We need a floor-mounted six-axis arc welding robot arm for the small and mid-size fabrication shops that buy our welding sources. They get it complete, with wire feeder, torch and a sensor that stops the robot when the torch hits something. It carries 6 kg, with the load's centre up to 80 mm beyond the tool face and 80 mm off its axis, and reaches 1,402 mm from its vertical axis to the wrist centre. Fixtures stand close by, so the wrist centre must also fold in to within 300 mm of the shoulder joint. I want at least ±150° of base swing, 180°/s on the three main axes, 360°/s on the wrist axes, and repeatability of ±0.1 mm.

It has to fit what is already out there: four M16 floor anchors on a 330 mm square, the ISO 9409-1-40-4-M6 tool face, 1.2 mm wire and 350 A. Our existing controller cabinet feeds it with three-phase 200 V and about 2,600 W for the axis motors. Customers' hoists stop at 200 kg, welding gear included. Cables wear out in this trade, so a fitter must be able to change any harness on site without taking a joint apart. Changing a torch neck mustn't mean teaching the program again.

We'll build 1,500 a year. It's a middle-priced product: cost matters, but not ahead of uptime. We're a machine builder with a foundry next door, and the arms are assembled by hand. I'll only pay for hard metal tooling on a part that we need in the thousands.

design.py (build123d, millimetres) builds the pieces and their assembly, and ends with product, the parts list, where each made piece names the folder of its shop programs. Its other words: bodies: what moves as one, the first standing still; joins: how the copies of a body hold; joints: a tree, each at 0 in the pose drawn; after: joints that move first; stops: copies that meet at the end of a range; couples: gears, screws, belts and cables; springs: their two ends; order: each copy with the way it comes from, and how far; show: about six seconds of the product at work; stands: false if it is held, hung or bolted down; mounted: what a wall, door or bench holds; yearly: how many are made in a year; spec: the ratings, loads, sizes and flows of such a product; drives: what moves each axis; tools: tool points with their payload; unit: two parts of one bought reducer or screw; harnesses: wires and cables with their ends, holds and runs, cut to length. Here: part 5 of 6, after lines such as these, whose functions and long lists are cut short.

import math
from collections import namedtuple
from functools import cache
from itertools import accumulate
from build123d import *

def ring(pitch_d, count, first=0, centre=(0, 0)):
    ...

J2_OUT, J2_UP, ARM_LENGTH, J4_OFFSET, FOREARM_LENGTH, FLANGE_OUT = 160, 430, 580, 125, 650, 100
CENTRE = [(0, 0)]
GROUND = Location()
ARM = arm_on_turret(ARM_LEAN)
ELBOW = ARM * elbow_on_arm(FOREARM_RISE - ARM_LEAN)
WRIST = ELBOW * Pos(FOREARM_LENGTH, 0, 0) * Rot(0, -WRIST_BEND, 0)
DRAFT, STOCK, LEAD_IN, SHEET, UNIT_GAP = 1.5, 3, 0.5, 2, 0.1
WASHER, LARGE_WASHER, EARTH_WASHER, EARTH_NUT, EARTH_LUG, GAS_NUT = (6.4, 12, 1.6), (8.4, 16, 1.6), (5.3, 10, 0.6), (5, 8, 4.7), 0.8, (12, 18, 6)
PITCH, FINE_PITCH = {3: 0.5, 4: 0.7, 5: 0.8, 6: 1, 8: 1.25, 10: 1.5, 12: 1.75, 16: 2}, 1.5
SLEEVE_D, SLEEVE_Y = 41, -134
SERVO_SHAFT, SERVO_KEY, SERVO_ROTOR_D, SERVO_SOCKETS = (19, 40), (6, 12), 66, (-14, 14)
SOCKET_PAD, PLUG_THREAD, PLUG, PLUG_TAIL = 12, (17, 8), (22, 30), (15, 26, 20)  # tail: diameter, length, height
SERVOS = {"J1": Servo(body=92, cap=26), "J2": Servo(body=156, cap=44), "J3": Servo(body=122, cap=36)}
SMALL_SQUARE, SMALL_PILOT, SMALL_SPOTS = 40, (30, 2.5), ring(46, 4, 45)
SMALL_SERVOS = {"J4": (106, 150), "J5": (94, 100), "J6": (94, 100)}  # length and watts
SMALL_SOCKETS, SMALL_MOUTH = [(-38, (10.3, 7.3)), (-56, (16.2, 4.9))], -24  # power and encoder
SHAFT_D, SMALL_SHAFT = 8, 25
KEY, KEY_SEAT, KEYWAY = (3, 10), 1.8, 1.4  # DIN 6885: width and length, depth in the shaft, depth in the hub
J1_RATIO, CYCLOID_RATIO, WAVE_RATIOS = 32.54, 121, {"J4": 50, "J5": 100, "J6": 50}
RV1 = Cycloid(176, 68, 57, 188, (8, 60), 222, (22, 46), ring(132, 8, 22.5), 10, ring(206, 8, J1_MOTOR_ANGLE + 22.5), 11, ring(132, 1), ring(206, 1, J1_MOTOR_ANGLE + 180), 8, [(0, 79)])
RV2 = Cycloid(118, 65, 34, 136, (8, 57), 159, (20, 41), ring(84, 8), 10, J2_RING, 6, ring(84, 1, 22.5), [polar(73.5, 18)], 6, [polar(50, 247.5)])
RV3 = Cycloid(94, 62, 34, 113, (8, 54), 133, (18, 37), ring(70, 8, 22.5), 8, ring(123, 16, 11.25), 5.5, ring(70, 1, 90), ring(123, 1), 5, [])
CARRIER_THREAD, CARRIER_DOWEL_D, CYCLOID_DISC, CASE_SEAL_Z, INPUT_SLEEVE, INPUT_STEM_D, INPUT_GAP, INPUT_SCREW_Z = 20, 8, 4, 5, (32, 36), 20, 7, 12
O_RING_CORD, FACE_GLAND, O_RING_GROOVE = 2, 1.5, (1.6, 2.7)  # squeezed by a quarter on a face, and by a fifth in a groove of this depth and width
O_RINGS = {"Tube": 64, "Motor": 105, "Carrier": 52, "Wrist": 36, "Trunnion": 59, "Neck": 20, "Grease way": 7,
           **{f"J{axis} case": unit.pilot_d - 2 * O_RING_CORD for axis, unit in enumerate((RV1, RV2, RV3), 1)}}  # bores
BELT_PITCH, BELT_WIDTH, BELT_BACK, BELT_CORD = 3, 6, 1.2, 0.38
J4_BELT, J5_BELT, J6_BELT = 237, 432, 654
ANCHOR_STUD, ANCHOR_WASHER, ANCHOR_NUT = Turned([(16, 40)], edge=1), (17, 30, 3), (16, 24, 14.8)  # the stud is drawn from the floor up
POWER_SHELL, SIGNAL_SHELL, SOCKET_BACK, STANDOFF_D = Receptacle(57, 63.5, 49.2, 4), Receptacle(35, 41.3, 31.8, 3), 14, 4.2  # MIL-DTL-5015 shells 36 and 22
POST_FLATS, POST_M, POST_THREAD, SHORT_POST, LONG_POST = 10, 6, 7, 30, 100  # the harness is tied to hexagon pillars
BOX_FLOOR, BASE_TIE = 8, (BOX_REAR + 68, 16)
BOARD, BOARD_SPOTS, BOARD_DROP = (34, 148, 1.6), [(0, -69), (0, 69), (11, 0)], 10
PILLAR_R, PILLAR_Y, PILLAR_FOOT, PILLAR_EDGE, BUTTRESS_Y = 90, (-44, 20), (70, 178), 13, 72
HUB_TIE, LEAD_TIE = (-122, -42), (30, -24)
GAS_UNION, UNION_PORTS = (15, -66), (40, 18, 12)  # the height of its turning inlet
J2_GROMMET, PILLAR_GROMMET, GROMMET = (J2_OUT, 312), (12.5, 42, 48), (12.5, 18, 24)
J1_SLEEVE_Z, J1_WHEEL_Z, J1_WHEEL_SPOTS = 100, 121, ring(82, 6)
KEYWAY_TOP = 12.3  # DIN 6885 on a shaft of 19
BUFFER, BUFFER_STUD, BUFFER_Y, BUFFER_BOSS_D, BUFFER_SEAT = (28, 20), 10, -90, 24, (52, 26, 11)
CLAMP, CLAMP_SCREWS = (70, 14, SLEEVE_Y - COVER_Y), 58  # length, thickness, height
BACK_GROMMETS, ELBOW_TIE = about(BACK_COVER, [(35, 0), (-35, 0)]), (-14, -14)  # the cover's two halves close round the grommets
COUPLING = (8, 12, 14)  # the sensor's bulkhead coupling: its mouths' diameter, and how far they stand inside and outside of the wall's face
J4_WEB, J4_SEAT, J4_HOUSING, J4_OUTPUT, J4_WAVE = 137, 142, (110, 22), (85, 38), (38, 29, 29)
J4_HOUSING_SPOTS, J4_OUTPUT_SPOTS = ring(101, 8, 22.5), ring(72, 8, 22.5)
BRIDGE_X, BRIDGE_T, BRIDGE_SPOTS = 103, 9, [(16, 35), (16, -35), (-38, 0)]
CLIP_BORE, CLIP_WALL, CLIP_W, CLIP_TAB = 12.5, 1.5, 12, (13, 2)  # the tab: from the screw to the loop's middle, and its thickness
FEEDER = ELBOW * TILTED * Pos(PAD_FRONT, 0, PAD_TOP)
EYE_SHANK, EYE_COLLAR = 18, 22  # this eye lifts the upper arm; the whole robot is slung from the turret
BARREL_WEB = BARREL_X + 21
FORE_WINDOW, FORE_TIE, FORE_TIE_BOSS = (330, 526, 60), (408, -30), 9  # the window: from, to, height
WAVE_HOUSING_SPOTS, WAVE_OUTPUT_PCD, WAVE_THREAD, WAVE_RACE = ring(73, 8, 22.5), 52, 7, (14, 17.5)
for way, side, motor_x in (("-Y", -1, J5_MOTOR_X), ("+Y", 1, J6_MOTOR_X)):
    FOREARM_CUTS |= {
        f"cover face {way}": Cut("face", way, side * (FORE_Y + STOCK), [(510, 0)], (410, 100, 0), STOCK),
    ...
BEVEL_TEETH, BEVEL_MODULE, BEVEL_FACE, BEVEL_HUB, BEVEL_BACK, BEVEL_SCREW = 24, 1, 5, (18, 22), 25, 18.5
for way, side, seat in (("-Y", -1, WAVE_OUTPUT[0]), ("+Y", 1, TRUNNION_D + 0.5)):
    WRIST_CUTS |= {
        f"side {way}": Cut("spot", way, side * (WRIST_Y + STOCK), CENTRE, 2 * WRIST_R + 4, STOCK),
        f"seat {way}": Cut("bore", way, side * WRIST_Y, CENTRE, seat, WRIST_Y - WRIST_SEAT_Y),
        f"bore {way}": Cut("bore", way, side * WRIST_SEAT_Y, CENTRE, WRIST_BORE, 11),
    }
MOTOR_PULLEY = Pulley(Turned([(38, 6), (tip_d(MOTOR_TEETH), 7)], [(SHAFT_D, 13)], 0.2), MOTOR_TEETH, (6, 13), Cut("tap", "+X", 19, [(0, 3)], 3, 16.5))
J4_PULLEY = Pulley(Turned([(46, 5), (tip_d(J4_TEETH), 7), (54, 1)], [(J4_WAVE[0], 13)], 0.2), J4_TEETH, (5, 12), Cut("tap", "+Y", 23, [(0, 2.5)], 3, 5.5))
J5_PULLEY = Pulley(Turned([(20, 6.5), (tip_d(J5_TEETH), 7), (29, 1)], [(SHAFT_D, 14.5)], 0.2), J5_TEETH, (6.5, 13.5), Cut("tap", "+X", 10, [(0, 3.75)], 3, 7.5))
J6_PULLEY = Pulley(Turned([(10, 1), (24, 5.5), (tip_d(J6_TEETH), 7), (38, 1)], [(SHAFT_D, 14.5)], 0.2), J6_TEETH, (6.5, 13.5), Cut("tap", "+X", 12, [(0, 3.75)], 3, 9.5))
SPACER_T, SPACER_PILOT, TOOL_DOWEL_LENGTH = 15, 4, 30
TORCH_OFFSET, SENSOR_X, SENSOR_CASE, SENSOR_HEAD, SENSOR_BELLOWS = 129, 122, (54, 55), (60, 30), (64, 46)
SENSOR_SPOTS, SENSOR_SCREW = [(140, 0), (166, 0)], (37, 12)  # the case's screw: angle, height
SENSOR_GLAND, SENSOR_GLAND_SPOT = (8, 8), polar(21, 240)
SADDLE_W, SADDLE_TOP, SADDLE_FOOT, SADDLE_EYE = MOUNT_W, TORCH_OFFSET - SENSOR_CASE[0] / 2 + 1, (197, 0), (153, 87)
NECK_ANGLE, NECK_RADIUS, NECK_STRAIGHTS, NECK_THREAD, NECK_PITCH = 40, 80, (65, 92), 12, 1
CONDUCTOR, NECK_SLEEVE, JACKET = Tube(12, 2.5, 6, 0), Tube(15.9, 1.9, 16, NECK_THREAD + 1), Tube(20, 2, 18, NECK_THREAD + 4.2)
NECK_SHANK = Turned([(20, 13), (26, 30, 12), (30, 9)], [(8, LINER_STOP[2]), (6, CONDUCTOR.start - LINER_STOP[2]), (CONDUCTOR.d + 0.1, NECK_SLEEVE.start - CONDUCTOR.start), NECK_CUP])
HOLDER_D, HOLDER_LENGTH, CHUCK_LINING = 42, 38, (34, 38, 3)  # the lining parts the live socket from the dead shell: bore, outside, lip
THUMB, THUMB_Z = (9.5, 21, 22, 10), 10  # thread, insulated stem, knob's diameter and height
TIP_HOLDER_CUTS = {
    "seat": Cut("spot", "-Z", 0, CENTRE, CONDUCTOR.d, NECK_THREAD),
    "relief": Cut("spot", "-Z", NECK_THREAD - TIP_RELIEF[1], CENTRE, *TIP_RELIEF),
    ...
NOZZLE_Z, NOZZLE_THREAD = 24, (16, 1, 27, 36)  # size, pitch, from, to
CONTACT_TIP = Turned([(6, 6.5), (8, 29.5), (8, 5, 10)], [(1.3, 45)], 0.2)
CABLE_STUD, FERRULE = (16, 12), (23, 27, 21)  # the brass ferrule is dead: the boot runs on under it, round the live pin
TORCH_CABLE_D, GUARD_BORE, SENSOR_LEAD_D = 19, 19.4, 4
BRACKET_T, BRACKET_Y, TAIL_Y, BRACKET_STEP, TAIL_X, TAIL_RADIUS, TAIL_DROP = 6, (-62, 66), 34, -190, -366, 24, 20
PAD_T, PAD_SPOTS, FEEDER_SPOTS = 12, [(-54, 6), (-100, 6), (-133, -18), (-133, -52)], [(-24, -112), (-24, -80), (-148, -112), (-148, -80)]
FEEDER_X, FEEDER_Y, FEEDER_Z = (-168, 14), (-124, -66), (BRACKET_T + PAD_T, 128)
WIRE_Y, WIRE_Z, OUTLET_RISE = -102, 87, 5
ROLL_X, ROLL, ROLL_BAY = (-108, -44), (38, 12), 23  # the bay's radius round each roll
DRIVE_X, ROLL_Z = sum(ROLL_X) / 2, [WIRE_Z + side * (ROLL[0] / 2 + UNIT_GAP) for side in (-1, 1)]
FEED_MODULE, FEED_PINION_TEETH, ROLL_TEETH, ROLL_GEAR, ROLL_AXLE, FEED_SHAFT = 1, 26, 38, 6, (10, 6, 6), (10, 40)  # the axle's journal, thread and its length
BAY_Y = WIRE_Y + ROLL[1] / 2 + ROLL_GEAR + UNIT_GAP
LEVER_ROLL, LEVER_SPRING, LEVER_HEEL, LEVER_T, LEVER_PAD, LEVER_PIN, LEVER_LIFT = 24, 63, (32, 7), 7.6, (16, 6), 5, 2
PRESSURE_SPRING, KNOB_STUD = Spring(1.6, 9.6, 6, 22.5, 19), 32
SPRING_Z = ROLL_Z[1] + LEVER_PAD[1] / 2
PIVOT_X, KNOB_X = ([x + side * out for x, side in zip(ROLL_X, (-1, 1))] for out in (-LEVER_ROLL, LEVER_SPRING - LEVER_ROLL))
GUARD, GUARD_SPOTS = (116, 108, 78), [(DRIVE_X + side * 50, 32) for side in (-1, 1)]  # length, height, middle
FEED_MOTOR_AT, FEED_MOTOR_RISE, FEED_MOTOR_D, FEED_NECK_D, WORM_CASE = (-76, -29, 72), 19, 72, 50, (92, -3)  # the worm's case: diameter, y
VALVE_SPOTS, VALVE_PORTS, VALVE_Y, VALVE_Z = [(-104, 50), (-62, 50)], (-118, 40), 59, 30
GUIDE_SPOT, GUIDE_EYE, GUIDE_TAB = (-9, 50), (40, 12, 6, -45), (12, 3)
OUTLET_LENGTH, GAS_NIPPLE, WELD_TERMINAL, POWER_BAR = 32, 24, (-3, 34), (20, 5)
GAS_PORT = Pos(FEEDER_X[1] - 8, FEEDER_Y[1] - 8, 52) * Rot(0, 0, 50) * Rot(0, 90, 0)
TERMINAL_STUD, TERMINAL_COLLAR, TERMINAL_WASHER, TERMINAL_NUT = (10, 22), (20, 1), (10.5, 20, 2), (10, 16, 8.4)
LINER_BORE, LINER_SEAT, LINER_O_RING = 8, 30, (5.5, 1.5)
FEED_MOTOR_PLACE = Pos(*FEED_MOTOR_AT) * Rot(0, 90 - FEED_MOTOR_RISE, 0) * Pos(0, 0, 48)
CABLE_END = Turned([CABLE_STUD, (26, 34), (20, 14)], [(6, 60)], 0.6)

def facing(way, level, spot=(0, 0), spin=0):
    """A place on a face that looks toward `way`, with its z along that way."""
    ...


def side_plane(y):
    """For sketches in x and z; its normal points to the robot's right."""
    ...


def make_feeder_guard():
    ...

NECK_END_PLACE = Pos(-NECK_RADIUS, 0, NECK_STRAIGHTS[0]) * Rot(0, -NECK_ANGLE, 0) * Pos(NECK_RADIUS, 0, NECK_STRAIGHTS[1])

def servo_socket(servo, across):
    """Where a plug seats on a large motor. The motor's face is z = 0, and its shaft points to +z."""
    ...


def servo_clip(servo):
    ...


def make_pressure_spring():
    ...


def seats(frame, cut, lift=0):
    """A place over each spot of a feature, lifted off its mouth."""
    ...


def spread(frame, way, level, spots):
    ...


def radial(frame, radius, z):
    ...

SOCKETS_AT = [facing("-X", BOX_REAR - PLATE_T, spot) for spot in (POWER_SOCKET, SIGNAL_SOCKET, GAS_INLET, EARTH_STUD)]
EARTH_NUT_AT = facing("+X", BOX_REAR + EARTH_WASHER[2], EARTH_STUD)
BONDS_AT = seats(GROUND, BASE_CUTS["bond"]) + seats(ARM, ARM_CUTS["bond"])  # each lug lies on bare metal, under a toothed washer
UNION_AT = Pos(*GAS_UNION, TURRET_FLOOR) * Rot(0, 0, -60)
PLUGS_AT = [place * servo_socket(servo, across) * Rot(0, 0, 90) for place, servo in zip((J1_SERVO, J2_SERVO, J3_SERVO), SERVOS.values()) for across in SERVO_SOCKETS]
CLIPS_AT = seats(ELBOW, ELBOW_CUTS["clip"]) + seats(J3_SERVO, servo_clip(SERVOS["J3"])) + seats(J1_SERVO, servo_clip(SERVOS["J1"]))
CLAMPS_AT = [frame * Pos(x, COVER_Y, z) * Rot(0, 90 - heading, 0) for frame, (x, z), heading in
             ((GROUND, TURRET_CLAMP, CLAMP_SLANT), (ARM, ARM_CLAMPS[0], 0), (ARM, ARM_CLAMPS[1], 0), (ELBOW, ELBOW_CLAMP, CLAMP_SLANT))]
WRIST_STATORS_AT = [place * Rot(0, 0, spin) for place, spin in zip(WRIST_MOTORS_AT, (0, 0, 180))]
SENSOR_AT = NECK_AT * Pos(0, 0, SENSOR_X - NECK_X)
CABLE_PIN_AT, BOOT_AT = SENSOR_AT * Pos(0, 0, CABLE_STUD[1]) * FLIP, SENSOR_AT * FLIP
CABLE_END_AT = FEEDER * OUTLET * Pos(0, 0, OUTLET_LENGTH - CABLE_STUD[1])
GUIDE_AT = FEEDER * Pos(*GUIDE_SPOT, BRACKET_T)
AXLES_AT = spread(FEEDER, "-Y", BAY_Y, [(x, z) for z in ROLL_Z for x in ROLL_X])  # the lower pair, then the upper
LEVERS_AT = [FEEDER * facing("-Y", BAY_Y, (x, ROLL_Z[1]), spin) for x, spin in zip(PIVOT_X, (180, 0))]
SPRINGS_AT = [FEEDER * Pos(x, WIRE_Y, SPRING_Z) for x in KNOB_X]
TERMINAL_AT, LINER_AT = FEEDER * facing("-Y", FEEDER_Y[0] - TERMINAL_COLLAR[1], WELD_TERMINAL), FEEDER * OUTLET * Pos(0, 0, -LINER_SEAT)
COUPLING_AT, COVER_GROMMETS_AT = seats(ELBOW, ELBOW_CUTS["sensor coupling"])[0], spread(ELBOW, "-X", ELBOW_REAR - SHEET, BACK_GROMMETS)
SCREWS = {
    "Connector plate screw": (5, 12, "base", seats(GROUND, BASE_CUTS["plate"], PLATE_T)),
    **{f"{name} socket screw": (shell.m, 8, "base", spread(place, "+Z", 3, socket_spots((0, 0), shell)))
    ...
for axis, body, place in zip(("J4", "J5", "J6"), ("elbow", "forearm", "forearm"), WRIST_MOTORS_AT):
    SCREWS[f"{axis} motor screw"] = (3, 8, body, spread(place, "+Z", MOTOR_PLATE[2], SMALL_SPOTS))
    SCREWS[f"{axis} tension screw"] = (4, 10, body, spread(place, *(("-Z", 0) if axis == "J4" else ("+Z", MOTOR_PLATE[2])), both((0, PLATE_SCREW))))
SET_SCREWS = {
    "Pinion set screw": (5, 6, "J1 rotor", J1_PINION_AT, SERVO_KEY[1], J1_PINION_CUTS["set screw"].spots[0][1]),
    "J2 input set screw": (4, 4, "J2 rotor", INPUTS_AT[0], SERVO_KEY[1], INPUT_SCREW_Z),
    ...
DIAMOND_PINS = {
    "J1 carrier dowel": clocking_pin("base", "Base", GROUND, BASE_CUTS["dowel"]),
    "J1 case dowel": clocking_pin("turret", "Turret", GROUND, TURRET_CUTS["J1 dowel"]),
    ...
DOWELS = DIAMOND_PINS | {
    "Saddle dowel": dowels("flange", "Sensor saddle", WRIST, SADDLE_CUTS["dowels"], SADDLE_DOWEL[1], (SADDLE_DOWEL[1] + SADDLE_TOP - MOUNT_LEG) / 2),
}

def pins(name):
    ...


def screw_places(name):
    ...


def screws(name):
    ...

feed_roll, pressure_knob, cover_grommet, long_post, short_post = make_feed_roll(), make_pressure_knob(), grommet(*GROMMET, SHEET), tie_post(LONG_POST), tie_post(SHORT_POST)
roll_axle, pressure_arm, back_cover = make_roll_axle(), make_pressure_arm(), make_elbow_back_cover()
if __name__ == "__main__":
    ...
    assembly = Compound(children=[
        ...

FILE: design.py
        *[place * roll_axle for place in AXLES_AT],  # Roll axle
        *[place * pressure_arm for place in LEVERS_AT],  # Pressure arm
        *[place * make_pressure_spring() for place in SPRINGS_AT],  # Pressure spring
        *[place * Pos(0, 0, PRESSURE_SPRING.fitted) * pressure_knob for place in SPRINGS_AT],  # Pressure knob
        FEEDER * Location(side_plane(FEEDER_Y[0])) * make_feeder_guard(),  # Feeder guard-1
        *pins("J1 carrier dowel"),  # J1 carrier dowel
        *pins("J1 case dowel"),  # J1 case dowel
        *pins("J2 carrier dowel"),  # J2 carrier dowel
        *pins("J2 case dowel"),  # J2 case dowel
        *pins("J3 carrier dowel"),  # J3 carrier dowel
        *pins("J3 case dowel"),  # J3 case dowel
        *pins("J4 output dowel"),  # J4 output dowel
        *pins("Forearm root dowel"),  # Forearm root dowel
        *pins("Saddle dowel"),  # Saddle dowel
        *screws("Connector plate screw"),  # Connector plate screw
        *screws("Power socket screw"),  # Power socket screw
        *screws("Signal socket screw"),  # Signal socket screw
        *screws("Earth screw"),  # Earth screw
        *screws("Base bond screw"),  # Base bond screw
        *screws("Arm bond screw"),  # Arm bond screw
        *screws("Stop pin screw"),  # Stop pin screw
        *screws("Stop dog screw"),  # Stop dog screw
        *screws("Box lid screw"),  # Box lid screw
        *screws("Board screw"),  # Board screw
        *screws("J1 carrier screw"),  # J1 carrier screw
        *screws("J1 case screw"),  # J1 case screw
        *screws("J1 wheel screw"),  # J1 wheel screw
        *screws("J1 motor screw"),  # J1 motor screw
        *screws("Zero block screw"),  # Zero block screw
        *screws("Turret lid screw"),  # Turret lid screw
        *screws("Turret cover screw"),  # Turret cover screw
        *screws("Turret clamp screw"),  # Turret clamp screw
        *screws("Turret clamp cap screw"),  # Turret clamp cap screw
        *screws("J2 carrier screw"),  # J2 carrier screw
        *screws("J2 motor screw"),  # J2 motor screw
        *screws("J2 case screw"),  # J2 case screw
        *screws("Arm cover screw"),  # Arm cover screw
        *screws("Arm clamp screw"),  # Arm clamp screw
        *screws("Arm clamp cap screw"),  # Arm clamp cap screw
        *screws("J3 carrier screw"),  # J3 carrier screw
        *screws("Hub cap screw"),  # Hub cap screw
        *screws("J3 case screw"),  # J3 case screw
        *screws("J3 motor screw"),  # J3 motor screw
        *screws("Elbow cover screw"),  # Elbow cover screw
        *screws("Elbow clamp screw"),  # Elbow clamp screw
        *screws("Elbow clamp cap screw"),  # Elbow clamp cap screw
        *screws("Back cover screw"),  # Back cover screw
        *screws("Belt cover screw"),  # Belt cover screw
        *screws("J1 clip screw"),  # J1 clip screw
        *screws("J3 clip screw"),  # J3 clip screw
        *screws("J2 gauge screw"),  # J2 gauge screw
        *screws("J3 gauge screw"),  # J3 gauge screw
        *screws("J4 housing screw"),  # J4 housing screw
        *screws("Bridge screw"),  # Bridge screw
        *screws("J4 output screw"),  # J4 output screw
        *screws("J4 shaft screw"),  # J4 shaft screw
        *screws("Forearm root screw"),  # Forearm root screw
        *screws("J5 housing screw"),  # J5 housing screw
        *screws("Bearing cap screw"),  # Bearing cap screw
        *screws("Right cover screw"),  # Right cover screw
        *screws("Left cover screw"),  # Left cover screw
        *screws("J5 output screw"),  # J5 output screw
        *screws("Trunnion screw"),  # Trunnion screw
        *screws("J6 housing screw"),  # J6 housing screw
        *screws("J6 output screw"),  # J6 output screw
        *screws("Tool screw"),  # Tool screw
        *screws("Saddle screw"),  # Saddle screw
        *screws("Sensor screw"),  # Sensor screw
        *screws("Bracket screw"),  # Bracket screw
        *screws("Insulating plate screw"),  # Insulating plate screw
        *screws("Feeder screw"),  # Feeder screw
        *screws("Valve screw"),  # Valve screw
        *screws("Guide screw"),  # Guide screw
        *screws("Guard screw"),  # Guard screw
        *screws("Pinion set screw"),  # Pinion set screw
        *screws("J2 input set screw"),  # J2 input set screw
        *screws("J3 input set screw"),  # J3 input set screw
        *screws("J4 pulley set screw"),  # J4 pulley set screw
        *screws("J5 pulley set screw"),  # J5 pulley set screw
        *screws("J6 pulley set screw"),  # J6 pulley set screw
        *screws("Cross gear set screw"),  # Cross gear set screw
        *screws("J6 gear set screw"),  # J6 gear set screw
        *screws("J4 motor screw"),  # J4 motor screw
        *screws("J4 tension screw"),  # J4 tension screw
        *screws("J4 motor set screw"),  # J4 motor set screw
        *screws("J5 motor screw"),  # J5 motor screw
        *screws("J5 tension screw"),  # J5 tension screw
        *screws("J5 motor set screw"),  # J5 motor set screw
        *screws("J6 motor screw"),  # J6 motor screw
        *screws("J6 tension screw"),  # J6 tension screw
        *screws("J6 motor set screw"),  # J6 motor set screw
    ])


# ================================================================ wiring
def at(place, x, y, z):
    return [round(v, 4) for v in (place * Pos(x, y, z)).position]


def toward(place, x, y, z):
    return [round(v, 7) for v in (place * Pos(x, y, z)).position - place.position]


def terminal(on, by, place, spot, out, **more):
    return {"on": on, "by": by, "at": at(place, *spot), "out": toward(place, *out), **more}


def solder_cups(socket, place, spots):
    return terminal(socket, "solder", place, (0, 0, -SOCKET_BACK), (0, 0, -1), pins={str(k): at(place, *spot, -SOCKET_BACK) for k, spot in enumerate(spots, 1)})


def hold(place, spot, along, **how):
    return {**how, "at": at(place, *spot), "along": toward(place, *along)}


def way(frame, *points):
    return [at(frame, *point) for point in points]


def covered(cover, *via):
    return {"via": list(via), "cover": cover}


# All rails come from the controller cabinet, which holds their fuses and overload trips; its stop button opens the servo contactor and drops the brakes.
#   200 V, three phases from one servo driver each, through the power socket: J1 5.6 A, J2 7 A, J3 3.5 A, J4 1.4 A, J5 and J6 0.9 A, three times that at peak.
#   24 V from the six brake outputs, through the power socket: J1 to J3 0.8 A, J4 to J6 0.3 A.
#   5 V, 0.6 A, through the signal socket and the battery board to the six encoders; their twisted pairs and their screens go back the same way,
#   and the screens are earthed in the cabinet.
#   3.6 V from the cell on the battery board keeps the encoders' turn counts.
#   42 V, 3 A, from the feeder driver to the feed motor; 24 V, 0.2 A, to the gas valve; 24 V, 0.02 A, through the shock sensor to a stop input: all through the power socket.
#   Protective earth goes to a lug on the connector plate, the base and the lower arm, and by the motors' frames to turret, elbow and forearm.
#   Welding current, 350 A, comes by the station's own cable to the feeder's terminal, and goes on through the power bar, the hose package,
#   the sensor, the chuck's socket and the neck's shank and conductor to the tip.
MOTOR_WIRES = {1: (16, 5.6, 0.8), 2: (16, 7, 0.8), 3: (20, 3.5, 0.8), 4: (24, 1.4, 0.3), 5: (24, 0.9, 0.3), 6: (24, 0.9, 0.3)}  # gauge, motor and brake current
SIGNAL_NETS = ["+5V", "GND", *(f"SD{axis}{pole}" for axis in MOTOR_WIRES for pole in "+-"), "+5V", "GND", "SCREEN", "SCREEN"]
POWER_PINS, SIGNAL_PINS = ring(10, 5) + ring(19, 10) + ring(28, 14) + ring(37, 19), CENTRE + ring(10, 6) + ring(20, 12)
# What each load takes, pin by pin: gauge, net, colour, amps.
CIRCUITS = {
    **{name: [(16, "PE", "green-yellow")] for name in ("earth", "base bond", "arm bond")},
    **{f"motor {axis}": [*((gauge, f"{phase}{axis}", colour, amps) for phase, colour in zip("UVW", ("red", "white", "black"))),
                         (gauge, "PE", "green-yellow"), (24, f"BRAKE{axis}", "yellow", brake), (24, "0V", "blue", brake)] for axis, (gauge, amps, brake) in MOTOR_WIRES.items()},
    "feed": [(20, "FEED+", "red", 3), (20, "FEED-", "black", 3)],
    "coil": [(24, "GAS", "red", 0.2), (24, "0V", "blue", 0.2)],
    "sensor": [(24, "+24V", "brown", 0.02), (24, "SHOCK", "blue", 0.02)],
}
POWERED = list(CIRCUITS)
CIRCUITS |= {f"encoder {axis}": [(28, "+5V", "red", 0.1), (28, "GND", "black", 0.1), (28, f"SD{axis}+", "blue", 0.02), (28, f"SD{axis}-", "violet", 0.02),
                                 (28, "VBAT", "orange", 0.001), (28, "GND", "brown", 0.001), (28, "SCREEN", "grey", 0.001)] for axis in MOTOR_WIRES}
# The harnesses part at latching plug pairs, under the turret's lid and behind the elbow's side cover. No two in one room are alike.
Pair = namedtuple("Pair", "housing circuits harnesses body place")
PAIRS = {  # x of the place points along the wires toward the load, and y along the row
    "J2 power": Pair("Mini-Fit 2x3", ["motor 2"], ("Base", "J2 lead"), "turret", Pos(-48, -42, 172)),
    "J2 encoder": Pair("Micro-Fit 2x4", ["encoder 2"], ("Base", "J2 lead"), "turret", Pos(-48, -42, 190)),
    "motors": Pair("Micro-Fit 2x12", [f"motor {axis}" for axis in (3, 4, 5, 6)], ("Base", "Arm"), "turret", Pos(-42, -92, 170)),
    "services": Pair("Mini-Fit 2x4", ["feed", "coil", "sensor", "arm bond"], ("Base", "Arm"), "turret", Pos(-42, -106, 188)),
    "elbow signals": Pair("Micro-Fit 2x8", ["encoder 3", "encoder 4"], ("Base", "Arm"), "turret", Pos(-42, -76, 188)),
    "wrist signals": Pair("Micro-Fit 2x7", ["encoder 5", "encoder 6"], ("Base", "Arm"), "turret", Pos(-42, -92, 206)),
    "J3 power": Pair("Mini-Fit 2x3", ["motor 3"], ("Arm", "J3 lead"), "elbow", ELBOW * Pos(14, -62, 2) * Rot(0, 0, 140)),
    "J3 encoder": Pair("Micro-Fit 2x4", ["encoder 3"], ("Arm", "J3 lead"), "elbow", ELBOW * Pos(14, -62, 19) * Rot(0, 0, 140)),
    "wrist power": Pair("Micro-Fit 2x6", ["motor 5", "motor 6"], ("Arm", "Wrist"), "elbow", ELBOW * Pos(36, -36, -38) * Rot(0, 0, 180)),
    "wrist feedback": Pair("Micro-Fit 2x7", ["encoder 5", "encoder 6"], ("Arm", "Wrist"), "elbow", ELBOW * Pos(36, -54, -26) * Rot(0, 0, 180)),
}
SHARED = {"power": POWERED} | {name: pair.circuits for name, pair in PAIRS.items()}
ENDS = {
    "power": solder_cups("Power socket-1", SOCKETS_AT[0], POWER_PINS),
    "gas": terminal("Gas inlet-1", "fitting", SOCKETS_AT[2], (0, 0, -SOCKET_BACK), (0, 0, -1)),
    "union inlet": terminal("Gas union-1", "fitting", UNION_AT, (0, 0, UNION_PORTS[0]), (0, 0, 1)),
    "union outlet": terminal("Gas union-1", "fitting", UNION_AT, (UNION_PORTS[1], 0, UNION_PORTS[2]), (1, 0, 0)),
    "earth": terminal("Earth nut-1", "ring M5", EARTH_NUT_AT, (0, 0, EARTH_NUT[2]), (0, -1, 0), row=[1, 0, 0]),
    **{name: terminal(on, "ring M5", place, (0, 0, 0), (-1, 0, 0), row=toward(place, 0, 0, 1)) for name, on, place in zip(("base bond", "arm bond"), ("Base-1", "Lower arm-1"), BONDS_AT)},
    "arm encoders": {"board": "Battery board-1", "ref": "J1"},
    "wrist encoders": {"board": "Battery board-1", "ref": "J2"},
    "feed": terminal("Feed motor-1", "spade 6.3", FEEDER * FEED_MOTOR_PLACE, (0, FEED_MOTOR_D / 2, 15), (0, 1, 0), row=toward(FEEDER * FEED_MOTOR_PLACE, 0, 0, 1), pitch=10),
    "coil": terminal("Gas valve-1", "spade 6.3", FEEDER, (VALVE_SPOTS[0][0] + 6, VALVE_SPOTS[0][1], 54), (-1, 0, 0), row=[0, 1, 0], pitch=10),
    "valve": terminal("Gas valve-1", "fitting", FEEDER, (VALVE_PORTS[0], VALVE_Y, BRACKET_T + VALVE_Z), (-1, 0, 0)),
    "sensor": terminal("Sensor coupling-1", "M8 3", COUPLING_AT, (0, 0, -COUPLING[1]), (0, 0, -1)),
}
for axis in (1, 2, 3):
    for name, plug, by, place in (("motor", "Power plug", "M17 6", PLUGS_AT[2 * axis - 2]), ("encoder", "Encoder plug", "M17 8", PLUGS_AT[2 * axis - 1])):
        ENDS[f"{name} {axis}"] = terminal(f"J{axis} motor stator-1", by, place, (PLUG_TAIL[1], 0, PLUG_TAIL[2]), (1, 0, 0), drawn=f"{plug}-{axis}")
for axis, place in enumerate(WRIST_STATORS_AT, 4):
    for name, by, (z, _) in zip(("motor", "encoder"), ("Micro-Fit 2x3", "JST PH 7"), SMALL_SOCKETS):
        ENDS[f"{name} {axis}"] = terminal(f"J{axis} motor stator-1", by, place, (SMALL_MOUTH, 0, z), (-1, 0, 0), row=toward(place, 0, 1, 0))
for axis, body, spot, along in ((4, "elbow", (44, -8, 30), (0, 1, -0.4)), (5, "forearm", (434, -6, -27), (0.8, 0.6, 0)), (6, "forearm", (436, -22, -20), (0.8, 0, 0.6))):
    ENDS[f"jacket {axis}"] = hold(ELBOW, spot, along, by="strip", body=body)
CLAMP_NAMES, CLIP_LOOP = ("turret clamp", "lower clamp", "upper clamp", "elbow clamp"), (CLIP_TAB[0], 0, CLIP_BORE / 2 + CLIP_WALL)
HOLDS = {
    "box": hold(GROUND, (BASE_TIE[0], BASE_TIE[1] - 16, 26), (1, 0, 0.15), tie="Short tie post-1"),
    "hub": hold(GROUND, (HUB_TIE[0], HUB_TIE[1] + 16, 222), (0, 0, -1), tie="Long tie post-1"),
    "floor": hold(GROUND, (LEAD_TIE[0], LEAD_TIE[1] - 12, 176), (1, 0, 0), tie="Short tie post-3"),
    "pillar": hold(GROUND, (J2_OUT, BUTTRESS_Y - 5, J2_GROMMET[1]), (0, 1, 0), by="Pillar grommet-1", after="Pillar grommet-1"),
    "turret fork": hold(GROUND, (50, -118, 205), (0.8, -0.35, 0.5)),
    # A sleeve crosses J2 and another J3. Under their ends, which the clamps grip, the bundle is wound with rubber tape
    **{name: hold(place, (0, CLAMP[2], 0), (0, 0, 1), by=f"Clamp cap-{k}", after=f"@{name}") for k, (name, place) in enumerate(zip(CLAMP_NAMES, CLAMPS_AT), 1)},
    "arm fork": hold(ARM, (240, SLEEVE_Y, 55), (1, 0, 0)),
    **{name: hold(place, (0, 0, -SHEET / 2), (0, 0, 1), by=f"Cover grommet-{k}", after=f"Cover grommet-{k}")
       for k, (name, place) in enumerate(zip(("feeder exit", "J3 exit"), COVER_GROMMETS_AT), 1)},
    **{name: hold(place, CLIP_LOOP, (0, 1, 0), by=f"Cable clip-{k}", after=f"Cable clip-{k}") for k, (name, place) in enumerate(zip(("hub clip", "J3 clip", "J1 clip"), CLIPS_AT), 1)},
    "elbow fork": hold(ELBOW, (60, -118, 12), (0.2, 0.8, 0.55)),
    "J4 fork": hold(ELBOW, (48, -44, 36), (-0.3, 1, 0)),
    "feeder fork": hold(FEEDER, (-165, VALVE_Y, BRACKET_T + VALVE_Z), (1, 0, 0)),
    "post": hold(ELBOW, (ELBOW_TIE[0], -6, ELBOW_TIE[1] + 11), (1, 0, 0), tie="Long tie post-2"),
    "forearm": hold(ELBOW, (FORE_TIE[0], FORE_TIE[1] + 10, -29), (1, 0, 0), tie="Short tie post-2"),
}
MOTOR_CABLE, ENCODER_CABLE, THIN_PAIR, SENSOR_CABLE = ("6x1 robot cable", 8.3), ("3x2x0.08 screened robot cable", 3.8), ("1x2x0.08 screened robot cable", 2), ("2x0.14 robot cable", 3.5)
GAS_LINE, JOINT_SLEEVE, LEAD_SLEEVE = {"kind": "black PU hose 6x4", "d": 6}, f"sleeve {SLEEVE_D - 1}", "sleeve 12"


def pins_of(circuit, end):
    if "board" in ENDS.get(end, ()):  # three encoders to a plug, and their screens last
        place = (int(circuit[-1]) - 1) % 3
        return [*range(6 * place + 1, 6 * place + 7), 19 + place]
    names = SHARED.get(end, [circuit])
    taken = sum(len(CIRCUITS[name]) for name in names[:names.index(circuit)])
    return [1, 3] if end == "sensor" else range(taken + 1, taken + 1 + len(CIRCUITS[circuit]))


def singles(circuits, start, end=None):
    """Loose, fine-stranded wires; without an end, each circuit goes to its load."""
    return [[net, f"{start}.{a}", f"{end or name}.{b}", f"AWG{gauge} flex {colour}", *amps] for name in circuits
            for (gauge, net, colour, *amps), a, b in zip(CIRCUITS[name], pins_of(name, start), pins_of(name, end or name))]


def cable(kind, circuit, start, end, take=None):
    cores = [[net, str(a), str(b), "screen" if net == "SCREEN" else colour, *amps] for (_, net, colour, *amps), a, b in zip(CIRCUITS[circuit], pins_of(circuit, start), pins_of(circuit, end))]
    return {"kind": kind[0], "d": kind[1], "from": start, "to": end, "cores": [cores[k] for k in take] if take else cores}


def pair_half(name, own):
    housing, _, (supply, load), body, place = PAIRS[name]
    side, other = (1, supply) if own == load else (-1, load)
    return {"by": housing, "body": body, "at": at(place, 0, 0, 0), "out": toward(place, side, 0, 0), "row": toward(place, 0, 1, 0), "mates": f"{other}.{name}"}


def harness(name, after, runs, wires=(), cables=()):
    stations = [stop for run in runs for stop in (run["via"] if isinstance(run, dict) else run) if isinstance(stop, str)]
    return {"name": name, "after": after, "runs": runs, "wires": list(wires), "cables": list(cables), "holds": {stop: HOLDS[stop] for stop in stations if stop in HOLDS},
            "ends": {stop: pair_half(stop, name) if stop in PAIRS else ENDS[stop] for stop in stations if stop not in HOLDS}}


HARNESSES = [
    # It is soldered to the connector plate and tested on the bench. A draw cord takes its plugs, one behind the other, under the deck and up J1;
    # both its ties are reached on the standing robot. In J1 only single wires and thin pairs twist, in a loose braid; the three screens of an encoder share one drain wire.
    # Its slack is drawn up into the turret before it is tied, so that it hangs clear of the floor under the open base.
    harness("Base", "@connector plate", [
        ["power", 95, [-228, -12, 58], [-230, -6, 33], "box"], ["earth", 125, [-256, -48, 38], [-228, -8, 27], "box"], ["base bond", 100, [-216, 10, 64], [-232, 6, 34], "box"],
        ["arm encoders", 175, [-238, -35, 75], "box"], ["wrist encoders", 175, [-236, 20, 75], "box"],
        covered("braid", "box", 540, *way(GROUND, (-130, 6, 28), (-55, 6, 26), (-8, 2, 48), (8, 0, 120), (4, -4, 225), (-20, -14, 264), (-65, -22, 270), (-112, -26, 258)), "hub"),
        covered(LEAD_SLEEVE, "hub", 165, *way(GROUND, (-104, -6, 178), (-50, 20, 164)), "J1 clip"), covered("shrink", "J1 clip", 48, "motor 1"), covered("shrink", "J1 clip", 60, "encoder 1"),
        *[["hub", length, name] for name, length in (("J2 power", 95), ("J2 encoder", 90), ("motors", 130), ("services", 130), ("elbow signals", 110), ("wrist signals", 120))]],
        singles(["earth", "base bond", "motor 1"], "power") + [wire for name in ("J2 power", "motors", "services") for wire in singles(SHARED[name], "power", name)],
        [cable(THIN_PAIR, f"encoder {axis}", "arm encoders" if axis < 4 else "wrist encoders", end, take)
         for axis, end in enumerate(["encoder 1", "J2 encoder"] + 2 * ["elbow signals"] + 2 * ["wrist signals"], 1) for take in ((0, 1), (2, 3, 6), (4, 5))]),
    # The union's inlet turns, so that J1 doesn't twist this hose.
    harness("Base hose", "@connector plate", [["gas", 550, *way(GROUND, (-206, -45, 30), (-120, -32, 28), (-30, -22, 22), (2, -15, 50), (8, -15, 150), (12, -18, 225), (14, -42, 246)), "union inlet"]],
            cables=[GAS_LINE | {"from": "gas", "to": "union inlet"}]),
    # Each plug's gland seals and grips the jacket of its cable.
    harness("J2 lead", "@connector plate", [
        ["J2 power", 68, "floor"], ["J2 encoder", 75, "floor"], covered(LEAD_SLEEVE, "floor", 265, *way(GROUND, (85, -22, 186), (130, -4, 225), (156, 8, 285)), "pillar"),
        ["pillar", 115, "motor 2"], ["pillar", 115, "encoder 2"]],
        cables=[cable(MOTOR_CABLE, "motor 2", "J2 power", "motor 2"), cable(ENCODER_CABLE, "encoder 2", "J2 encoder", "encoder 2")]),
    # It is laid in from the right, into the open side box, channel and cable box, and passes no hole but the elbow's back window.
    harness("Arm", "@connector plate", [
        *[[name, length, "turret fork"] for name, length in (("motors", 100), ("services", 90), ("elbow signals", 105), ("wrist signals", 95))],
        ["union outlet", 65, "turret fork"],
        covered("braid", "turret fork", 60, "turret clamp"), covered(JOINT_SLEEVE, "turret clamp", 392, [138, SLEEVE_Y, 400], "lower clamp"),
        covered("braid", "lower clamp", 71, "arm fork", 158, "upper clamp"), ["arm fork", 68, "arm bond"],
        covered(JOINT_SLEEVE, "upper clamp", 305, [-180, SLEEVE_Y, 850], "elbow clamp"), covered("braid", "elbow clamp", 54, "elbow fork", 84, "J4 fork"),
        ["elbow fork", 70, "J3 power"], ["elbow fork", 68, "J3 encoder"],
        ["elbow fork", 145, *way(ELBOW, (84, -80, 8), (82, -46, -28)), "wrist power"], ["elbow fork", 125, *way(ELBOW, (82, -86, 10), (80, -60, -18)), "wrist feedback"],
        ["J4 fork", 85, *way(ELBOW, (60, -4, 26), (63, 8, 8)), "motor 4"], ["J4 fork", 37, "jacket 4", 50, "encoder 4"], ["J4 fork", 105, "sensor"],
        covered(LEAD_SLEEVE, "J4 fork", 158, *way(ELBOW, (10, 0, 30), (-26, 32, 14)), "feeder exit"),
        covered("conduit 10", "feeder exit", 185, *way(ELBOW, (-112, 50, 46), (-76, 58, 96)), "feeder fork"),
        ["feeder fork", 48, "valve"], ["feeder fork", 62, "coil"], covered("sleeve", "feeder fork", 174, *way(FEEDER, (-90, 32, 78)), "feed")],
        singles(["motor 3"], "motors", "J3 power") + singles(["motor 4"], "motors") + singles(SHARED["wrist power"], "motors", "wrist power")
        + singles(["feed", "coil", "arm bond"], "services") + singles(["encoder 4"], "jacket 4"),
        [cable(ENCODER_CABLE, "encoder 3", "elbow signals", "J3 encoder"), cable(ENCODER_CABLE, "encoder 4", "elbow signals", "jacket 4"),
         *[cable(ENCODER_CABLE, name, "wrist signals", "wrist feedback") for name in SHARED["wrist signals"]],
         cable(SENSOR_CABLE, "sensor", "services", "sensor"), GAS_LINE | {"from": "union outlet", "to": "valve"}]),
    harness("J3 lead", "@connector plate", [
        ["J3 power", 80, "J3 exit"], ["J3 encoder", 90, "J3 exit"],
        covered(LEAD_SLEEVE, "J3 exit", 160, *way(ELBOW, (-102, -18, -36)), "hub clip", 168, *way(ELBOW, (-76, 8, -178), (-42, 30, -200)), "J3 clip"),
        ["J3 clip", 53, "motor 3"], ["J3 clip", 62, "encoder 3"]],
        cables=[cable(MOTOR_CABLE, "motor 3", "J3 power", "motor 3"), cable(ENCODER_CABLE, "encoder 3", "J3 encoder", "encoder 3")]),
    # Its small motor plugs go first through J4's hollow shaft.
    harness("Wrist", "@connector plate", [
        ["wrist power", 120, *way(ELBOW, (-22, -28, -36), (-40, -14, -18)), "post"], ["wrist feedback", 130, *way(ELBOW, (-20, -46, -32), (-42, -22, -20)), "post"],
        covered("braid", "post", 455, *way(ELBOW, (BRIDGE_X, 0, 0), (BARREL_WEB, 0, 0), (350, -16, -27)), "forearm"),
        *[run for axis, length in ((5, 60), (6, 50)) for run in (["forearm", length, f"motor {axis}"], ["forearm", 31, f"jacket {axis}", 45, f"encoder {axis}"])]],
        singles(SHARED["wrist power"], "wrist power") + singles(["encoder 5"], "jacket 5") + singles(["encoder 6"], "jacket 6"),
        [cable(ENCODER_CABLE, f"encoder {axis}", "wrist feedback", f"jacket {axis}") for axis in (5, 6)]),
    {"name": "Signal", "after": "@connector plate",
     "ends": {"socket": solder_cups("Signal socket-1", SOCKETS_AT[1], SIGNAL_PINS), "board": {"board": "Battery board-1", "ref": "J3"}},
     "runs": [covered("twisted", "socket", 135, [-210, 62, 80], "board")],
     "wires": [[net, f"socket.{pin}", f"board.{pin}", "AWG26 " + {"V": "red", "D": "black", "+": "blue", "-": "violet", "N": "grey"}[net[-1]], 0.02 if net[0] == "S" else 0.3]
               for pin, net in enumerate(SIGNAL_NETS, 1)]},
    # The sensor comes with its lead. It is tied to the torch bracket and slides through the guide eye: the loop behind the eye pays out what the wrist needs, and springs back.
    {"name": "Sensor lead", "cables": [{"kind": "2x0.25 robot cable", "d": SENSOR_LEAD_D, "from": "elbow", "to": "sensor", "cores": [["+24V", "1", "1", "brown", 0.02], ["SHOCK", "3", "2", "blue", 0.02]]}],
     "ends": {"elbow": terminal("Sensor coupling-1", "M8 3", COUPLING_AT, (0, 0, COUPLING[2]), (0, 0, 1)),
              "sensor": terminal("Shock sensor case-1", "lead", SENSOR_AT, (*SENSOR_GLAND_SPOT, -SENSOR_GLAND[1]), (0, 0, -1))},
     "holds": {"bracket": hold(WRIST, (122, -16, 69), (-0.71, 0, 0.71), tie="Torch bracket-1")},
     "runs": [["elbow", 1050, *way(GROUND, (-290, 190, 1030), (-360, 200, 1080), (-360, 140, 1145), (-262, 98, 1159)), at(GUIDE_AT, 0, GUIDE_EYE[0], GUIDE_TAB[1] / 2),
               *way(GROUND, (-162, 88, 1134), (-20, 65, 1085), (180, 20, 1135)), "bracket", 108, *way(WRIST, (98, -8, 80), (90, 8, 102)), "sensor"]]},
    {"name": "Gas hose", "cables": [{"kind": "black rubber hose 9x5", "d": 9, "from": "valve", "to": "feeder"}],
     "ends": {"valve": terminal("Gas valve-1", "fitting", FEEDER, (VALVE_PORTS[1], VALVE_Y, BRACKET_T + VALVE_Z), (1, 0, 0)),
              "feeder": terminal("Feeder frame-1", "fitting", FEEDER * GAS_PORT, (0, 0, GAS_NIPPLE), (0, 0, 1))},
     "runs": [["valve", 175, *way(FEEDER, (78, 22, 42)), "feeder"]]},
    # It is crimped to the brass plug and pin, and bends and twists over its whole length; the soft guard and boot only lie round it.
    {"name": "Torch", "cables": [{"kind": "black 350 A welding torch hose package 19x8", "d": TORCH_CABLE_D, "from": "feeder", "to": "torch"}],
     "ends": {"feeder": terminal("Torch cable plug-1", "mould", CABLE_END_AT, (0, 0, sum(step[-1] for step in CABLE_END.outside)), (0, 0, 1)),
              "torch": terminal("Torch cable pin-1", "mould", BOOT_AT, (0, 0, FERRULE[2]), (0, 0, 1))},
     "runs": [["feeder", 974, *way(GROUND, (-90, -90, 1355), (10, -80, 1395), (195, -80, 1345), (255, -75, 1475), (315, -45, 1620), (405, 25, 1600), (440, 55, 1515), (410, 5, 1390)), "torch"]]},
]


# ================================================================ product
GREEN, BLACK, STEEL, BLACKENED, ANODISED = "#dcebcd paint", "black paint", "steel", "blackened steel", "aluminium"
IRON, CAST_ALLOY, ALLOY, SHEET_STEEL = "cast iron", "aluminium A356", "aluminium 6061-T6", "steel DC01"
MADE = {
    "Base": (IRON, GREEN), "Connector plate": ("mild steel S235", GREEN), "Box lid": (SHEET_STEEL, GREEN), "Battery board": ("FR4", "green plastic"),
    "J1 cable tube": ("steel C45", STEEL), "J1 wheel": ("case-hardening steel 16MnCr5", STEEL), "J1 pinion": ("case-hardening steel 16MnCr5", STEEL),
    "Turret": (IRON, GREEN), "Zero block": ("steel C45", BLACKENED), "Turret lid": (SHEET_STEEL, GREEN), "Turret cover": (SHEET_STEEL, GREEN),
    "Sleeve clamp": (ALLOY, ANODISED), "Arm sleeve clamp": (ALLOY, ANODISED), "Clamp cap": (ALLOY, ANODISED),
    "Lower arm": (CAST_ALLOY, GREEN), "Arm cover": (SHEET_STEEL, GREEN), "Hub cap": (SHEET_STEEL, GREEN),
    "Elbow": (CAST_ALLOY, GREEN), "Elbow cover": (SHEET_STEEL, GREEN), "Elbow back cover": (SHEET_STEEL, GREEN),
    "Belt cover": (SHEET_STEEL, GREEN), "J4 bridge": (ALLOY, ANODISED), "Motor plate": ("mild steel S235", "zinc steel"),
    "Forearm barrel": (CAST_ALLOY, GREEN), "J4 shaft": ("steel C45", STEEL), "Forearm": (CAST_ALLOY, GREEN), "Forearm cover": ("aluminium A380", GREEN),
    "J5 shaft": ("steel C45", STEEL), "Bearing cap": (ALLOY, ANODISED),
    "Wrist": (CAST_ALLOY, GREEN), "Trunnion": ("steel C45", STEEL), "Cross shaft": ("steel C45", STEEL), "J6 shaft": ("steel C45", STEEL),
    "J6 cap": (ALLOY, "black anodised aluminium"), "Tool flange": ("steel C45", "zinc steel"),
    "Torch spacer": (ALLOY, ANODISED), "Torch bracket": ("mild steel S235", "zinc steel"), "Sensor saddle": (ALLOY, "dark grey paint"),
    "Torch neck": ("copper", "copper"), "Tip holder": ("brass C360", "brass"),
    "Feeder bracket": ("mild steel S235", GREEN), "Insulating plate": ("phenolic laminate", "#a4521f plastic"),
    "Neck shank": ("brass C360", "brass"), "Neck collar": ("phenolic laminate", "white plastic"), "Neck jacket": ("stainless steel 304", "chrome"),
    "Pressure spring": ("spring steel", STEEL), "Feeder guard": ("PC", "clear"), "Stop pin": ("structural steel S355", BLACKENED), "Stop dog": ("alloy steel 42CrMo4", BLACKENED),
    "Tube liner": ("acetal (POM)", "white plastic"), "Deck bush": ("acetal (POM)", "white plastic"),
}


def thread(place, size, start, end, male=False, pitch=None):
    return {"male": male, "d": size, "pitch": pitch or PITCH[size], "from": at(place, 0, 0, start), "to": at(place, 0, 0, end)}


def tapped(spots, size, start, end):
    return [thread(Pos(*spot, 0), size, start, end) for spot in spots]


def bought(name, finish, grams, material="steel", threads=()):
    return {"bought": name, "finish": finish, "material": material, "grams": grams, **({"threads": list(threads)} if threads else {})}


def servo_parts(axis, watts, stator_grams, rotor_grams):
    servo, cut = SERVOS[axis], servo_clip(SERVOS[axis])
    name = f"AC servo motor 200 V {watts} W, 2000 rpm rated, 5000 rpm top speed, 130 flange, with shaft seal, 24 V brake and absolute encoder"
    sockets = [thread(servo_socket(servo, across), PLUG_THREAD[0], 0, PLUG_THREAD[1], True, 1) for across in SERVO_SOCKETS]
    clip = thread(seats(GROUND, cut)[0], cut.size, 0, -cut.depth)
    return {f"{axis} motor stator": bought(name, BLACK, stator_grams, "aluminium", [*sockets, clip]), f"{axis} motor rotor": bought(name, STEEL, rotor_grams)}


def wrist_servo_parts(axis):
    length, watts = SMALL_SERVOS[axis]
    name = f"AC servo motor 200 V {watts} W, 3000 rpm rated, 6000 rpm top speed, 40 flange, with key, 24 V brake and absolute encoder"
    return {f"{axis} motor stator": bought(name, BLACK, round(5.75 * length, -1), "aluminium", tapped(SMALL_SPOTS, 3, 0, -7)), f"{axis} motor rotor": bought(name, STEEL, 20 + watts)}


def wrist_reducer_parts(axis):
    name = f"flat strain wave reducer size 17, {WAVE_RATIOS[axis]}:1, sealed, with crossed roller and input bearings"
    return {f"{axis} reducer housing": bought(name, STEEL, 150), f"{axis} reducer output": bought(name, STEEL, 230, threads=tapped(ring(WAVE_OUTPUT_PCD, 8), 3, 0, WAVE_THREAD)),
            f"{axis} wave generator": bought(name, STEEL, 55)}


# The reducers have their series' diameters, masses and ratings; their hole patterns and ratios are ordered to suit
REDUCERS = ["hollow cycloidal reducer of the RV-50C size, 32.54:1, with main bearings and seal", "cycloidal reducer of the RV-42N size, 121:1, with main bearings and seal",
            "cycloidal reducer of the RV-25N size, 121:1, with main bearings and seal",
            "hollow strain wave reducer size 25, 50:1, with crossed roller bearing and non-contact input seals"]
SENSOR, WIRE_FEEDER = "torch shock sensor 24 V with normally closed contact and insulated 350 A conductor", "welding feeder unit with four-wheel drive and 42 V 80 W gear motor"
INPUT_THREAD = [thread(radial(GROUND, 0, INPUT_SCREW_Z), 4, INPUT_SLEEVE[0] / 2, KEYWAY_TOP)]
PLUG_NUT = [thread(GROUND, PLUG_THREAD[0], 0, PLUG_THREAD[1] + 1, pitch=1)]
CABLE_THREAD = [thread(GROUND, *CABLE_STUD, 0, True, FINE_PITCH)]
TORCH_END, FEEDER_END = "insulated torch-end connector 350 A with bend guard", "feeder-end connector 350 A with support sleeve and gas-tight wire liner"
TORCH_INSULATOR, GAS_NOZZLE = "torch insulator 350 A, glass-silicone laminate in a brass shell", "gas nozzle 350 A with insulating insert M16 x 1"

BOUGHT = {
    "Anchor stud": bought("bonded floor anchor rod M16, yellow zinc", "brass", 60, threads=[thread(GROUND, ANCHOR_NUT[0], 0, ANCHOR_STUD.outside[0][1], True)]),
    "Anchor nut": {"bought": "ISO4032 M16", "finish": "brass"},
    "Anchor washer": {"bought": "ISO7089 M16", "finish": "brass"},
    "Power socket": bought("round panel socket, shell 36, 48 pins 500 V 13 A, keyed", "zinc steel", 160, "aluminium"),
    "Signal socket": bought("round panel socket, shell 22, 19 pins 500 V 13 A, keyed", "zinc steel", 70, "aluminium"),
    "Gas inlet": bought("bulkhead push-in fitting M12 for 6 mm hose", "brass", 35, "brass", [thread(GROUND, 12, 0, -SOCKET_BACK, True, FINE_PITCH)]),
    "Gas inlet nut": {"bought": "ISO4035 M12x1.5"},
    "Gas union": bought("rotary push-in elbow with ball bearing for 6 mm hose, on an M6 stud", "brass", 55, "brass", [thread(GROUND, POST_M, 0, -POST_THREAD, True)]),
    "Cable clip": bought("rubber-lined P-clip DIN 3016 for 13 mm", "black rubber", 6),
    "Earth washer": bought("toothed lock washer DIN 6798 A 5.3", "zinc steel", 0.3),
    "Feeder washer": {"bought": "ISO7089 M6"},
    "J2 case washer": {"bought": "ISO7089 M6"},
    "J3 carrier washer": {"bought": "ISO7089 M8"},
    "Stop sleeve": bought("urethane buffer sleeve 26 x 25 for an 18 mm pin", "#e9e3a4 plastic", 9, "TPU"),
    "Barrel plug": {"bought": "ISO4026 M8x8", "finish": BLACKENED},
    "Earth nut": {"bought": "ISO4032 M5"},
    "Standoff": {"bought": f"STANDOFF M3x{BOARD_DROP}"},
    **{f"{name} tie post": bought(f"hexagon pillar M{POST_M} x {length}", "zinc steel", round(0.68 * length), threads=[thread(GROUND, POST_M, 0, -POST_THREAD, True)])
       for name, length in (("Long", LONG_POST), ("Short", SHORT_POST))},
    "J1 reducer carrier": bought(REDUCERS[0], STEEL, 10200, threads=tapped(RV1.carrier_spots, RV1.carrier_m, 0, CARRIER_THREAD)),
    "J1 reducer case": bought(REDUCERS[0], STEEL, 3700),
    "J1 centre gear": bought(REDUCERS[0], STEEL, 700, threads=tapped(J1_WHEEL_SPOTS, 5, J1_WHEEL_Z - J1_SLEEVE_Z, 8)),
    "J2 reducer carrier": bought(REDUCERS[1], STEEL, 4400, threads=tapped(RV2.carrier_spots, RV2.carrier_m, 0, CARRIER_THREAD)),
    "J2 reducer case": bought(REDUCERS[1], STEEL, 1900, threads=tapped(RV2.case_spots, RV2.case_hole, *RV2.flange[::-1])),
    "J2 input gear": bought(REDUCERS[1], STEEL, 290, threads=INPUT_THREAD),
    "J3 reducer carrier": bought(REDUCERS[2], STEEL, 2500, threads=tapped(RV3.carrier_spots, RV3.carrier_m, 0, CARRIER_THREAD)),
    "J3 reducer case": bought(REDUCERS[2], STEEL, 1300),
    "J3 input gear": bought(REDUCERS[2], STEEL, 180, threads=INPUT_THREAD),
    "J4 reducer housing": bought(REDUCERS[3], STEEL, 560),
    "J4 reducer output": bought(REDUCERS[3], STEEL, 560, threads=tapped(J4_OUTPUT_SPOTS, 5, J4_OUTPUT[1], J4_OUTPUT[1] - 10)),
    "J4 wave generator": bought(REDUCERS[3], STEEL, 280),
    **wrist_reducer_parts("J5"),
    **wrist_reducer_parts("J6"),
    **servo_parts("J1", 800, 4000, 1300),
    **servo_parts("J2", 1000, 5200, 1800),
    **servo_parts("J3", 500, 3700, 1100),
    **{name: part for axis in SMALL_SERVOS for name, part in wrist_servo_parts(axis).items()},
    "Key": bought("parallel key DIN 6885 A 3 x 3 x 10", STEEL, 0.7),
    "Power plug": bought("angled power plug M17, 6 pins, 630 V 14 A", "black plastic", 45, "zinc", PLUG_NUT),
    "Encoder plug": bought("angled signal plug M17, 8 pins, coded", "black plastic", 45, "zinc", PLUG_NUT),
    "Tube seal": bought("radial shaft seal 55 x 70 x 8", "black rubber", 22, "rubber NBR"),
    "Input seal": bought("radial shaft seal 32 x 45 x 7", "black rubber", 10, "rubber NBR"),
    "Cross shaft seal": bought("radial shaft seal 10 x 14 x 3", "black rubber", 0.5, "rubber NBR"),
    **{f"{name} O-ring": {"bought": f"ORING {bore}x{O_RING_CORD}"} for name, bore in O_RINGS.items()},
    "Breather": bought("sintered breather plug M12", "brass", 40, "brass", [thread(GROUND, 12, 0, -12, True, FINE_PITCH)]),
    "Grease plug": bought("sealing plug M8", BLACKENED, 7, threads=[thread(GROUND, 8, 0, -8, True)]),
    "Port plug": bought("socket pipe plug DIN 906 M12 x 1.5, coated with sealant", BLACKENED, 6, threads=[thread(GROUND, 12, 0, -10, True, FINE_PITCH)]),
    "Wrist grease plug": bought("sealing plug M6", GREEN, 3, threads=[thread(GROUND, 6, 0, -6, True)]),
    "Pillar grommet": bought("split strain relief grommet 12.5 x 42 x 10", "black rubber", 22, "rubber NBR"),
    "Cover grommet": bought("split strain relief grommet 12.5 x 18 x 2", "black rubber", 3, "rubber NBR"),
    "Sensor coupling": bought("bulkhead coupling for two M8 plugs, 3 pins, thread M12 x 1.5", "zinc steel", 16, "brass", [thread(GROUND, 12, 0, -COUPLING[1], True, FINE_PITCH)]),
    "Buffer": bought("urethane buffer 28 x 20 with M8 stud", "#e9e3a4 plastic", 25, "TPU", [thread(GROUND, 8, 0, -BUFFER_STUD, True)]),
    **{f"{axis} belt": bought(f"timing belt {length}-3M-{BELT_WIDTH}", "black rubber", length // 60, "rubber CR") for axis, length in (("J4", J4_BELT), ("J5", J5_BELT), ("J6", J6_BELT))},
    **{f"{name} pulley": bought(f"hobbed timing pulley 3M, {pulley.teeth} teeth, bore {pulley.blank.inside[0][0]} H7 with keyway", ANODISED, grams, "aluminium",
                                [thread(seats(GROUND, pulley.screw)[0], pulley.screw.size, 0, pulley.blank.inside[0][0] / 2 - pulley.screw.level)])
       for name, pulley, grams in (("Motor", MOTOR_PULLEY, 32), ("J4", J4_PULLEY, 25), ("J5", J5_PULLEY, 13), ("J6", J6_PULLEY, 23))},
    **{f"{use} bearing {part} ring": {"bought": f"BEARING {number}"} for use, number in (("Support", 6805), ("Shaft", 688)) for part in ("inner", "outer")},
    "Mitre gear": bought("hardened mitre bevel gear, module 1, 24 teeth, with keyway", STEEL, 22, threads=[thread(radial(GROUND, 0, BEVEL_SCREW), 3, BEVEL_HUB[0] / 2, SHAFT_D / 2 + KEYWAY)]),
    "Tool dowel": {"bought": f"ISO2338 6x{TOOL_DOWEL_LENGTH}"},
    "Shock sensor case": bought(SENSOR, "#8d9094 paint", 330, "aluminium", [thread(GROUND, CABLE_STUD[0], 0, 14, pitch=FINE_PITCH)]
                                + [thread(radial(GROUND, SADDLE_TOP - TORCH_OFFSET, x - SENSOR_X), 5, 0, 10) for x, _ in SENSOR_SPOTS]),
    "Shock sensor head": bought(SENSOR, "black plastic", 380, "PA6"),
    "Shock sensor screw": bought(SENSOR, BLACKENED, 1),
    "Torch chuck": bought(SENSOR, "chrome", 80, "brass"),
    "Chuck lining": bought(SENSOR, "white plastic", 15, "PPS-GF40"),
    "Chuck socket": bought(SENSOR, "brass", 110, "brass", [thread(radial(GROUND, 0, THUMB_Z), 6, CHUCK_LINING[0] / 2, NECK_SHANK.outside[0][0] / 2)]),
    "Thumb screw": bought("thumb screw M6 with cone point, insulated stem and knob", "black plastic", 14, threads=[thread(GROUND, 6, THUMB[0], 3, True)]),
    "Neck sleeve": bought("PTFE hose 16 x 12, cut to length", "white plastic", 31, "PTFE"),
    "Neck liner": bought("bare steel spiral liner 4 x 1.6 for 1.2 mm wire, with crimped stop", STEEL, 15, "spring steel") | {"flexible": True},
    "Torch insulator": bought(TORCH_INSULATOR, "white plastic", 8, "glass-silicone laminate"),
    "Insulator shell": bought(TORCH_INSULATOR, "brass", 14, "brass"),
    "Contact tip": bought("contact tip M6 for 1.2 mm wire", "copper", 13, "copper", [thread(GROUND, 6, CONTACT_TIP.outside[0][1], 0, True)]),
    "Gas nozzle": bought(GAS_NOZZLE, "chrome", 53, "copper"),
    "Nozzle insert": bought(GAS_NOZZLE, "white plastic", 2, "glass-silicone laminate", [thread(GROUND, NOZZLE_THREAD[0], 4, 16, pitch=NOZZLE_THREAD[1])]),
    "Torch cable pin": bought(TORCH_END, "brass", 48, "brass", CABLE_THREAD),
    "Torch cable ferrule": bought(TORCH_END, "brass", 30, "brass"),
    "Torch cable boot": bought(TORCH_END, "#26262e plastic", 170, "TPE"),
    "Torch cable plug": bought(FEEDER_END, "brass", 195, "brass", CABLE_THREAD),
    "Torch cable guard": bought(FEEDER_END, "#26262e plastic", 125, "TPE"),
    "Support sleeve": bought(FEEDER_END, "#0a6cc0 plastic", 130, "TPE"),
    "Cable liner": bought(FEEDER_END, "brass", 10),
    "Liner O-ring": {"bought": "ORING {}x{}".format(*LINER_O_RING)},
    "Lifting eye": bought("eye bolt M8 with long collar", "zinc steel", 60, threads=[thread(GROUND, 8, 0, -EYE_SHANK, True)]),
    "Lead guide": bought("cable guide eye 18 with screw tab", "white plastic", 3, "PA6"),
    "Gas valve": bought("solenoid gas valve 24 V 5 W", "brass", 190, "brass"),
    "Feeder frame": bought(WIRE_FEEDER, "#74756e paint", 1600, "aluminium", tapped(FEEDER_SPOTS, 6, FEEDER_Z[0], FEEDER_Z[0] + 10)
                           + [thread(Pos(x, WIRE_Y, SPRING_Z - LEVER_PAD[1]), 6, 0, -9) for x in KNOB_X]
                           + [thread(facing("-Y", BAY_Y, (x, ROLL_Z[0])), ROLL_AXLE[1], 0, -LEVER_T) for x in ROLL_X]
                           + [thread(place, 4, 0, -8) for place in spread(GROUND, "-Y", FEEDER_Y[0], GUARD_SPOTS)]),
    "Feed motor": bought(WIRE_FEEDER, BLACK, 1250),
    "Feed pinion": bought(WIRE_FEEDER, STEEL, 100),
    "Pressure arm": bought(WIRE_FEEDER, "zinc steel", 50, threads=tapped([(LEVER_ROLL, 0)], ROLL_AXLE[1], 0, -LEVER_T)),
    "Power bar": bought(WIRE_FEEDER, "copper", 160, "copper", [thread(FEEDER.inverse() * TERMINAL_AT, TERMINAL_STUD[0], 0, TERMINAL_STUD[1], True)]),
    "Feeder outlet": bought(WIRE_FEEDER, "brass", 140, "brass", [thread(GROUND, CABLE_STUD[0], OUTLET_LENGTH, OUTLET_LENGTH - 14, pitch=FINE_PITCH)]),
    "Feed roll": bought("hardened feed roll 38 for 1.2 mm wire, with gear ring and bronze bush", BLACKENED, 140),
    "Roll axle": bought("hardened shoulder screw 10 x M6", BLACKENED, 20, threads=[thread(GROUND, ROLL_AXLE[1], 0, -ROLL_AXLE[2], True)]),
    "Pressure knob": bought("knurled knob with steel stud M6", "black plastic", 25, "PA6", [thread(GROUND, 6, 9 - KNOB_STUD, -KNOB_STUD, True)]),
    "Terminal washer": {"bought": "ISO7089 M10", "finish": "brass"},
    "Terminal nut": {"bought": "ISO4032 M10", "finish": "brass"},
    "Terminal cap": bought("insulating cap with cable slot for an M10 welding terminal", "#0a6cc0 plastic", 10, "TPE"),
    **{name: {"bought": f"ISO4762 M{size}x{length}", "finish": BLACKENED} for name, (size, length, *_) in SCREWS.items()},
    **{name: {"bought": f"ISO4026 M{size}x{length}", "finish": BLACKENED} for name, (size, length, *_) in SET_SCREWS.items()},
    **{name: {"bought": f"ISO2338 {size}x{length}"} for name, (size, length, *_) in DOWELS.items() if name not in DIAMOND_PINS},
    **{name: bought(f"hardened diamond locating pin {size} x {length} with ground p6 shank", "steel", round(size ** 2 * length / 200, 1)) for name, (size, length, *_) in DIAMOND_PINS.items()},
}
PIECES = {name: {"folder": name.lower().replace(" ", "_"), "material": material, "finish": finish} for name, (material, finish) in MADE.items()} | BOUGHT
PIECES["Tip holder"]["threads"] = [thread(GROUND, NOZZLE_THREAD[0], *NOZZLE_THREAD[2:], True, NOZZLE_THREAD[1]), thread(GROUND, CONDUCTOR.d, 0, TIP_HOLDER_CUTS["relief"].level, pitch=NECK_PITCH)]
PIECES["Torch neck"]["threads"] = [thread(NECK_END_PLACE, CONDUCTOR.d, 0, -NECK_THREAD, True, NECK_PITCH)]
PIECES["J6 output screw"]["finish"] = "zinc steel"


def copies(name, *numbers):
    return [f"{name}-{number}" for number in numbers or range(1, len(screw_places(name)) + 1)]


def first(*names):
    return [f"{name}-1" for name in names]


def washers(joint):
    return [name.replace("screw", "washer") for name in copies(f"{joint} screw")]


def bearing(use, number):
    return [f"{use} bearing {part} ring-{number}" for part in ("inner", "outer")]


ANCHORS = copies("Anchor stud", 1, 2, 3, 4)
FEEDER_PARTS = first("Feeder frame", "Feed motor", "Feeder outlet", "Power bar")
SENSOR_PARTS = first("Shock sensor case", "Shock sensor head", "Shock sensor screw", "Torch chuck", "Chuck lining", "Chuck socket")
BODIES = {
    "base": first("Base"),
    "turret": first("Turret", "J1 reducer case", "J1 motor stator", "Tube seal", "Zero block", "Turret lid", "Turret cover", "Breather", "Pillar grommet", "Sleeve clamp", "Clamp cap",
                    "Stop dog", "Gas union", "J2 reducer carrier", "J2 motor stator", "Input seal", "Long tie post", "J1 case O-ring", "Motor O-ring", "Carrier O-ring")
              + copies("Grease plug", 1, 2) + copies("Power plug", 1, 2) + copies("Encoder plug", 1, 2) + ["Port plug-2", "Grease way O-ring-2", "Short tie post-3", "Cable clip-3"],
    "J1 centre gear": first("J1 centre gear", "J1 wheel"),
    "J1 rotor": first("J1 motor rotor", "J1 pinion"),
    "lower arm": first("Lower arm", "J2 reducer case", "Arm cover", "Hub cap", "J3 reducer carrier", "J2 case O-ring") + copies("Buffer", 1, 2, 3) + copies("Grease plug", 3, 4, 5)
                 + copies("Arm sleeve clamp", 1, 2) + copies("Clamp cap", 2, 3) + ["Carrier O-ring-2", "Earth washer-3"] + washers("J2 case") + washers("J3 carrier"),
    "J2 rotor": first("J2 motor rotor", "J2 input gear"),
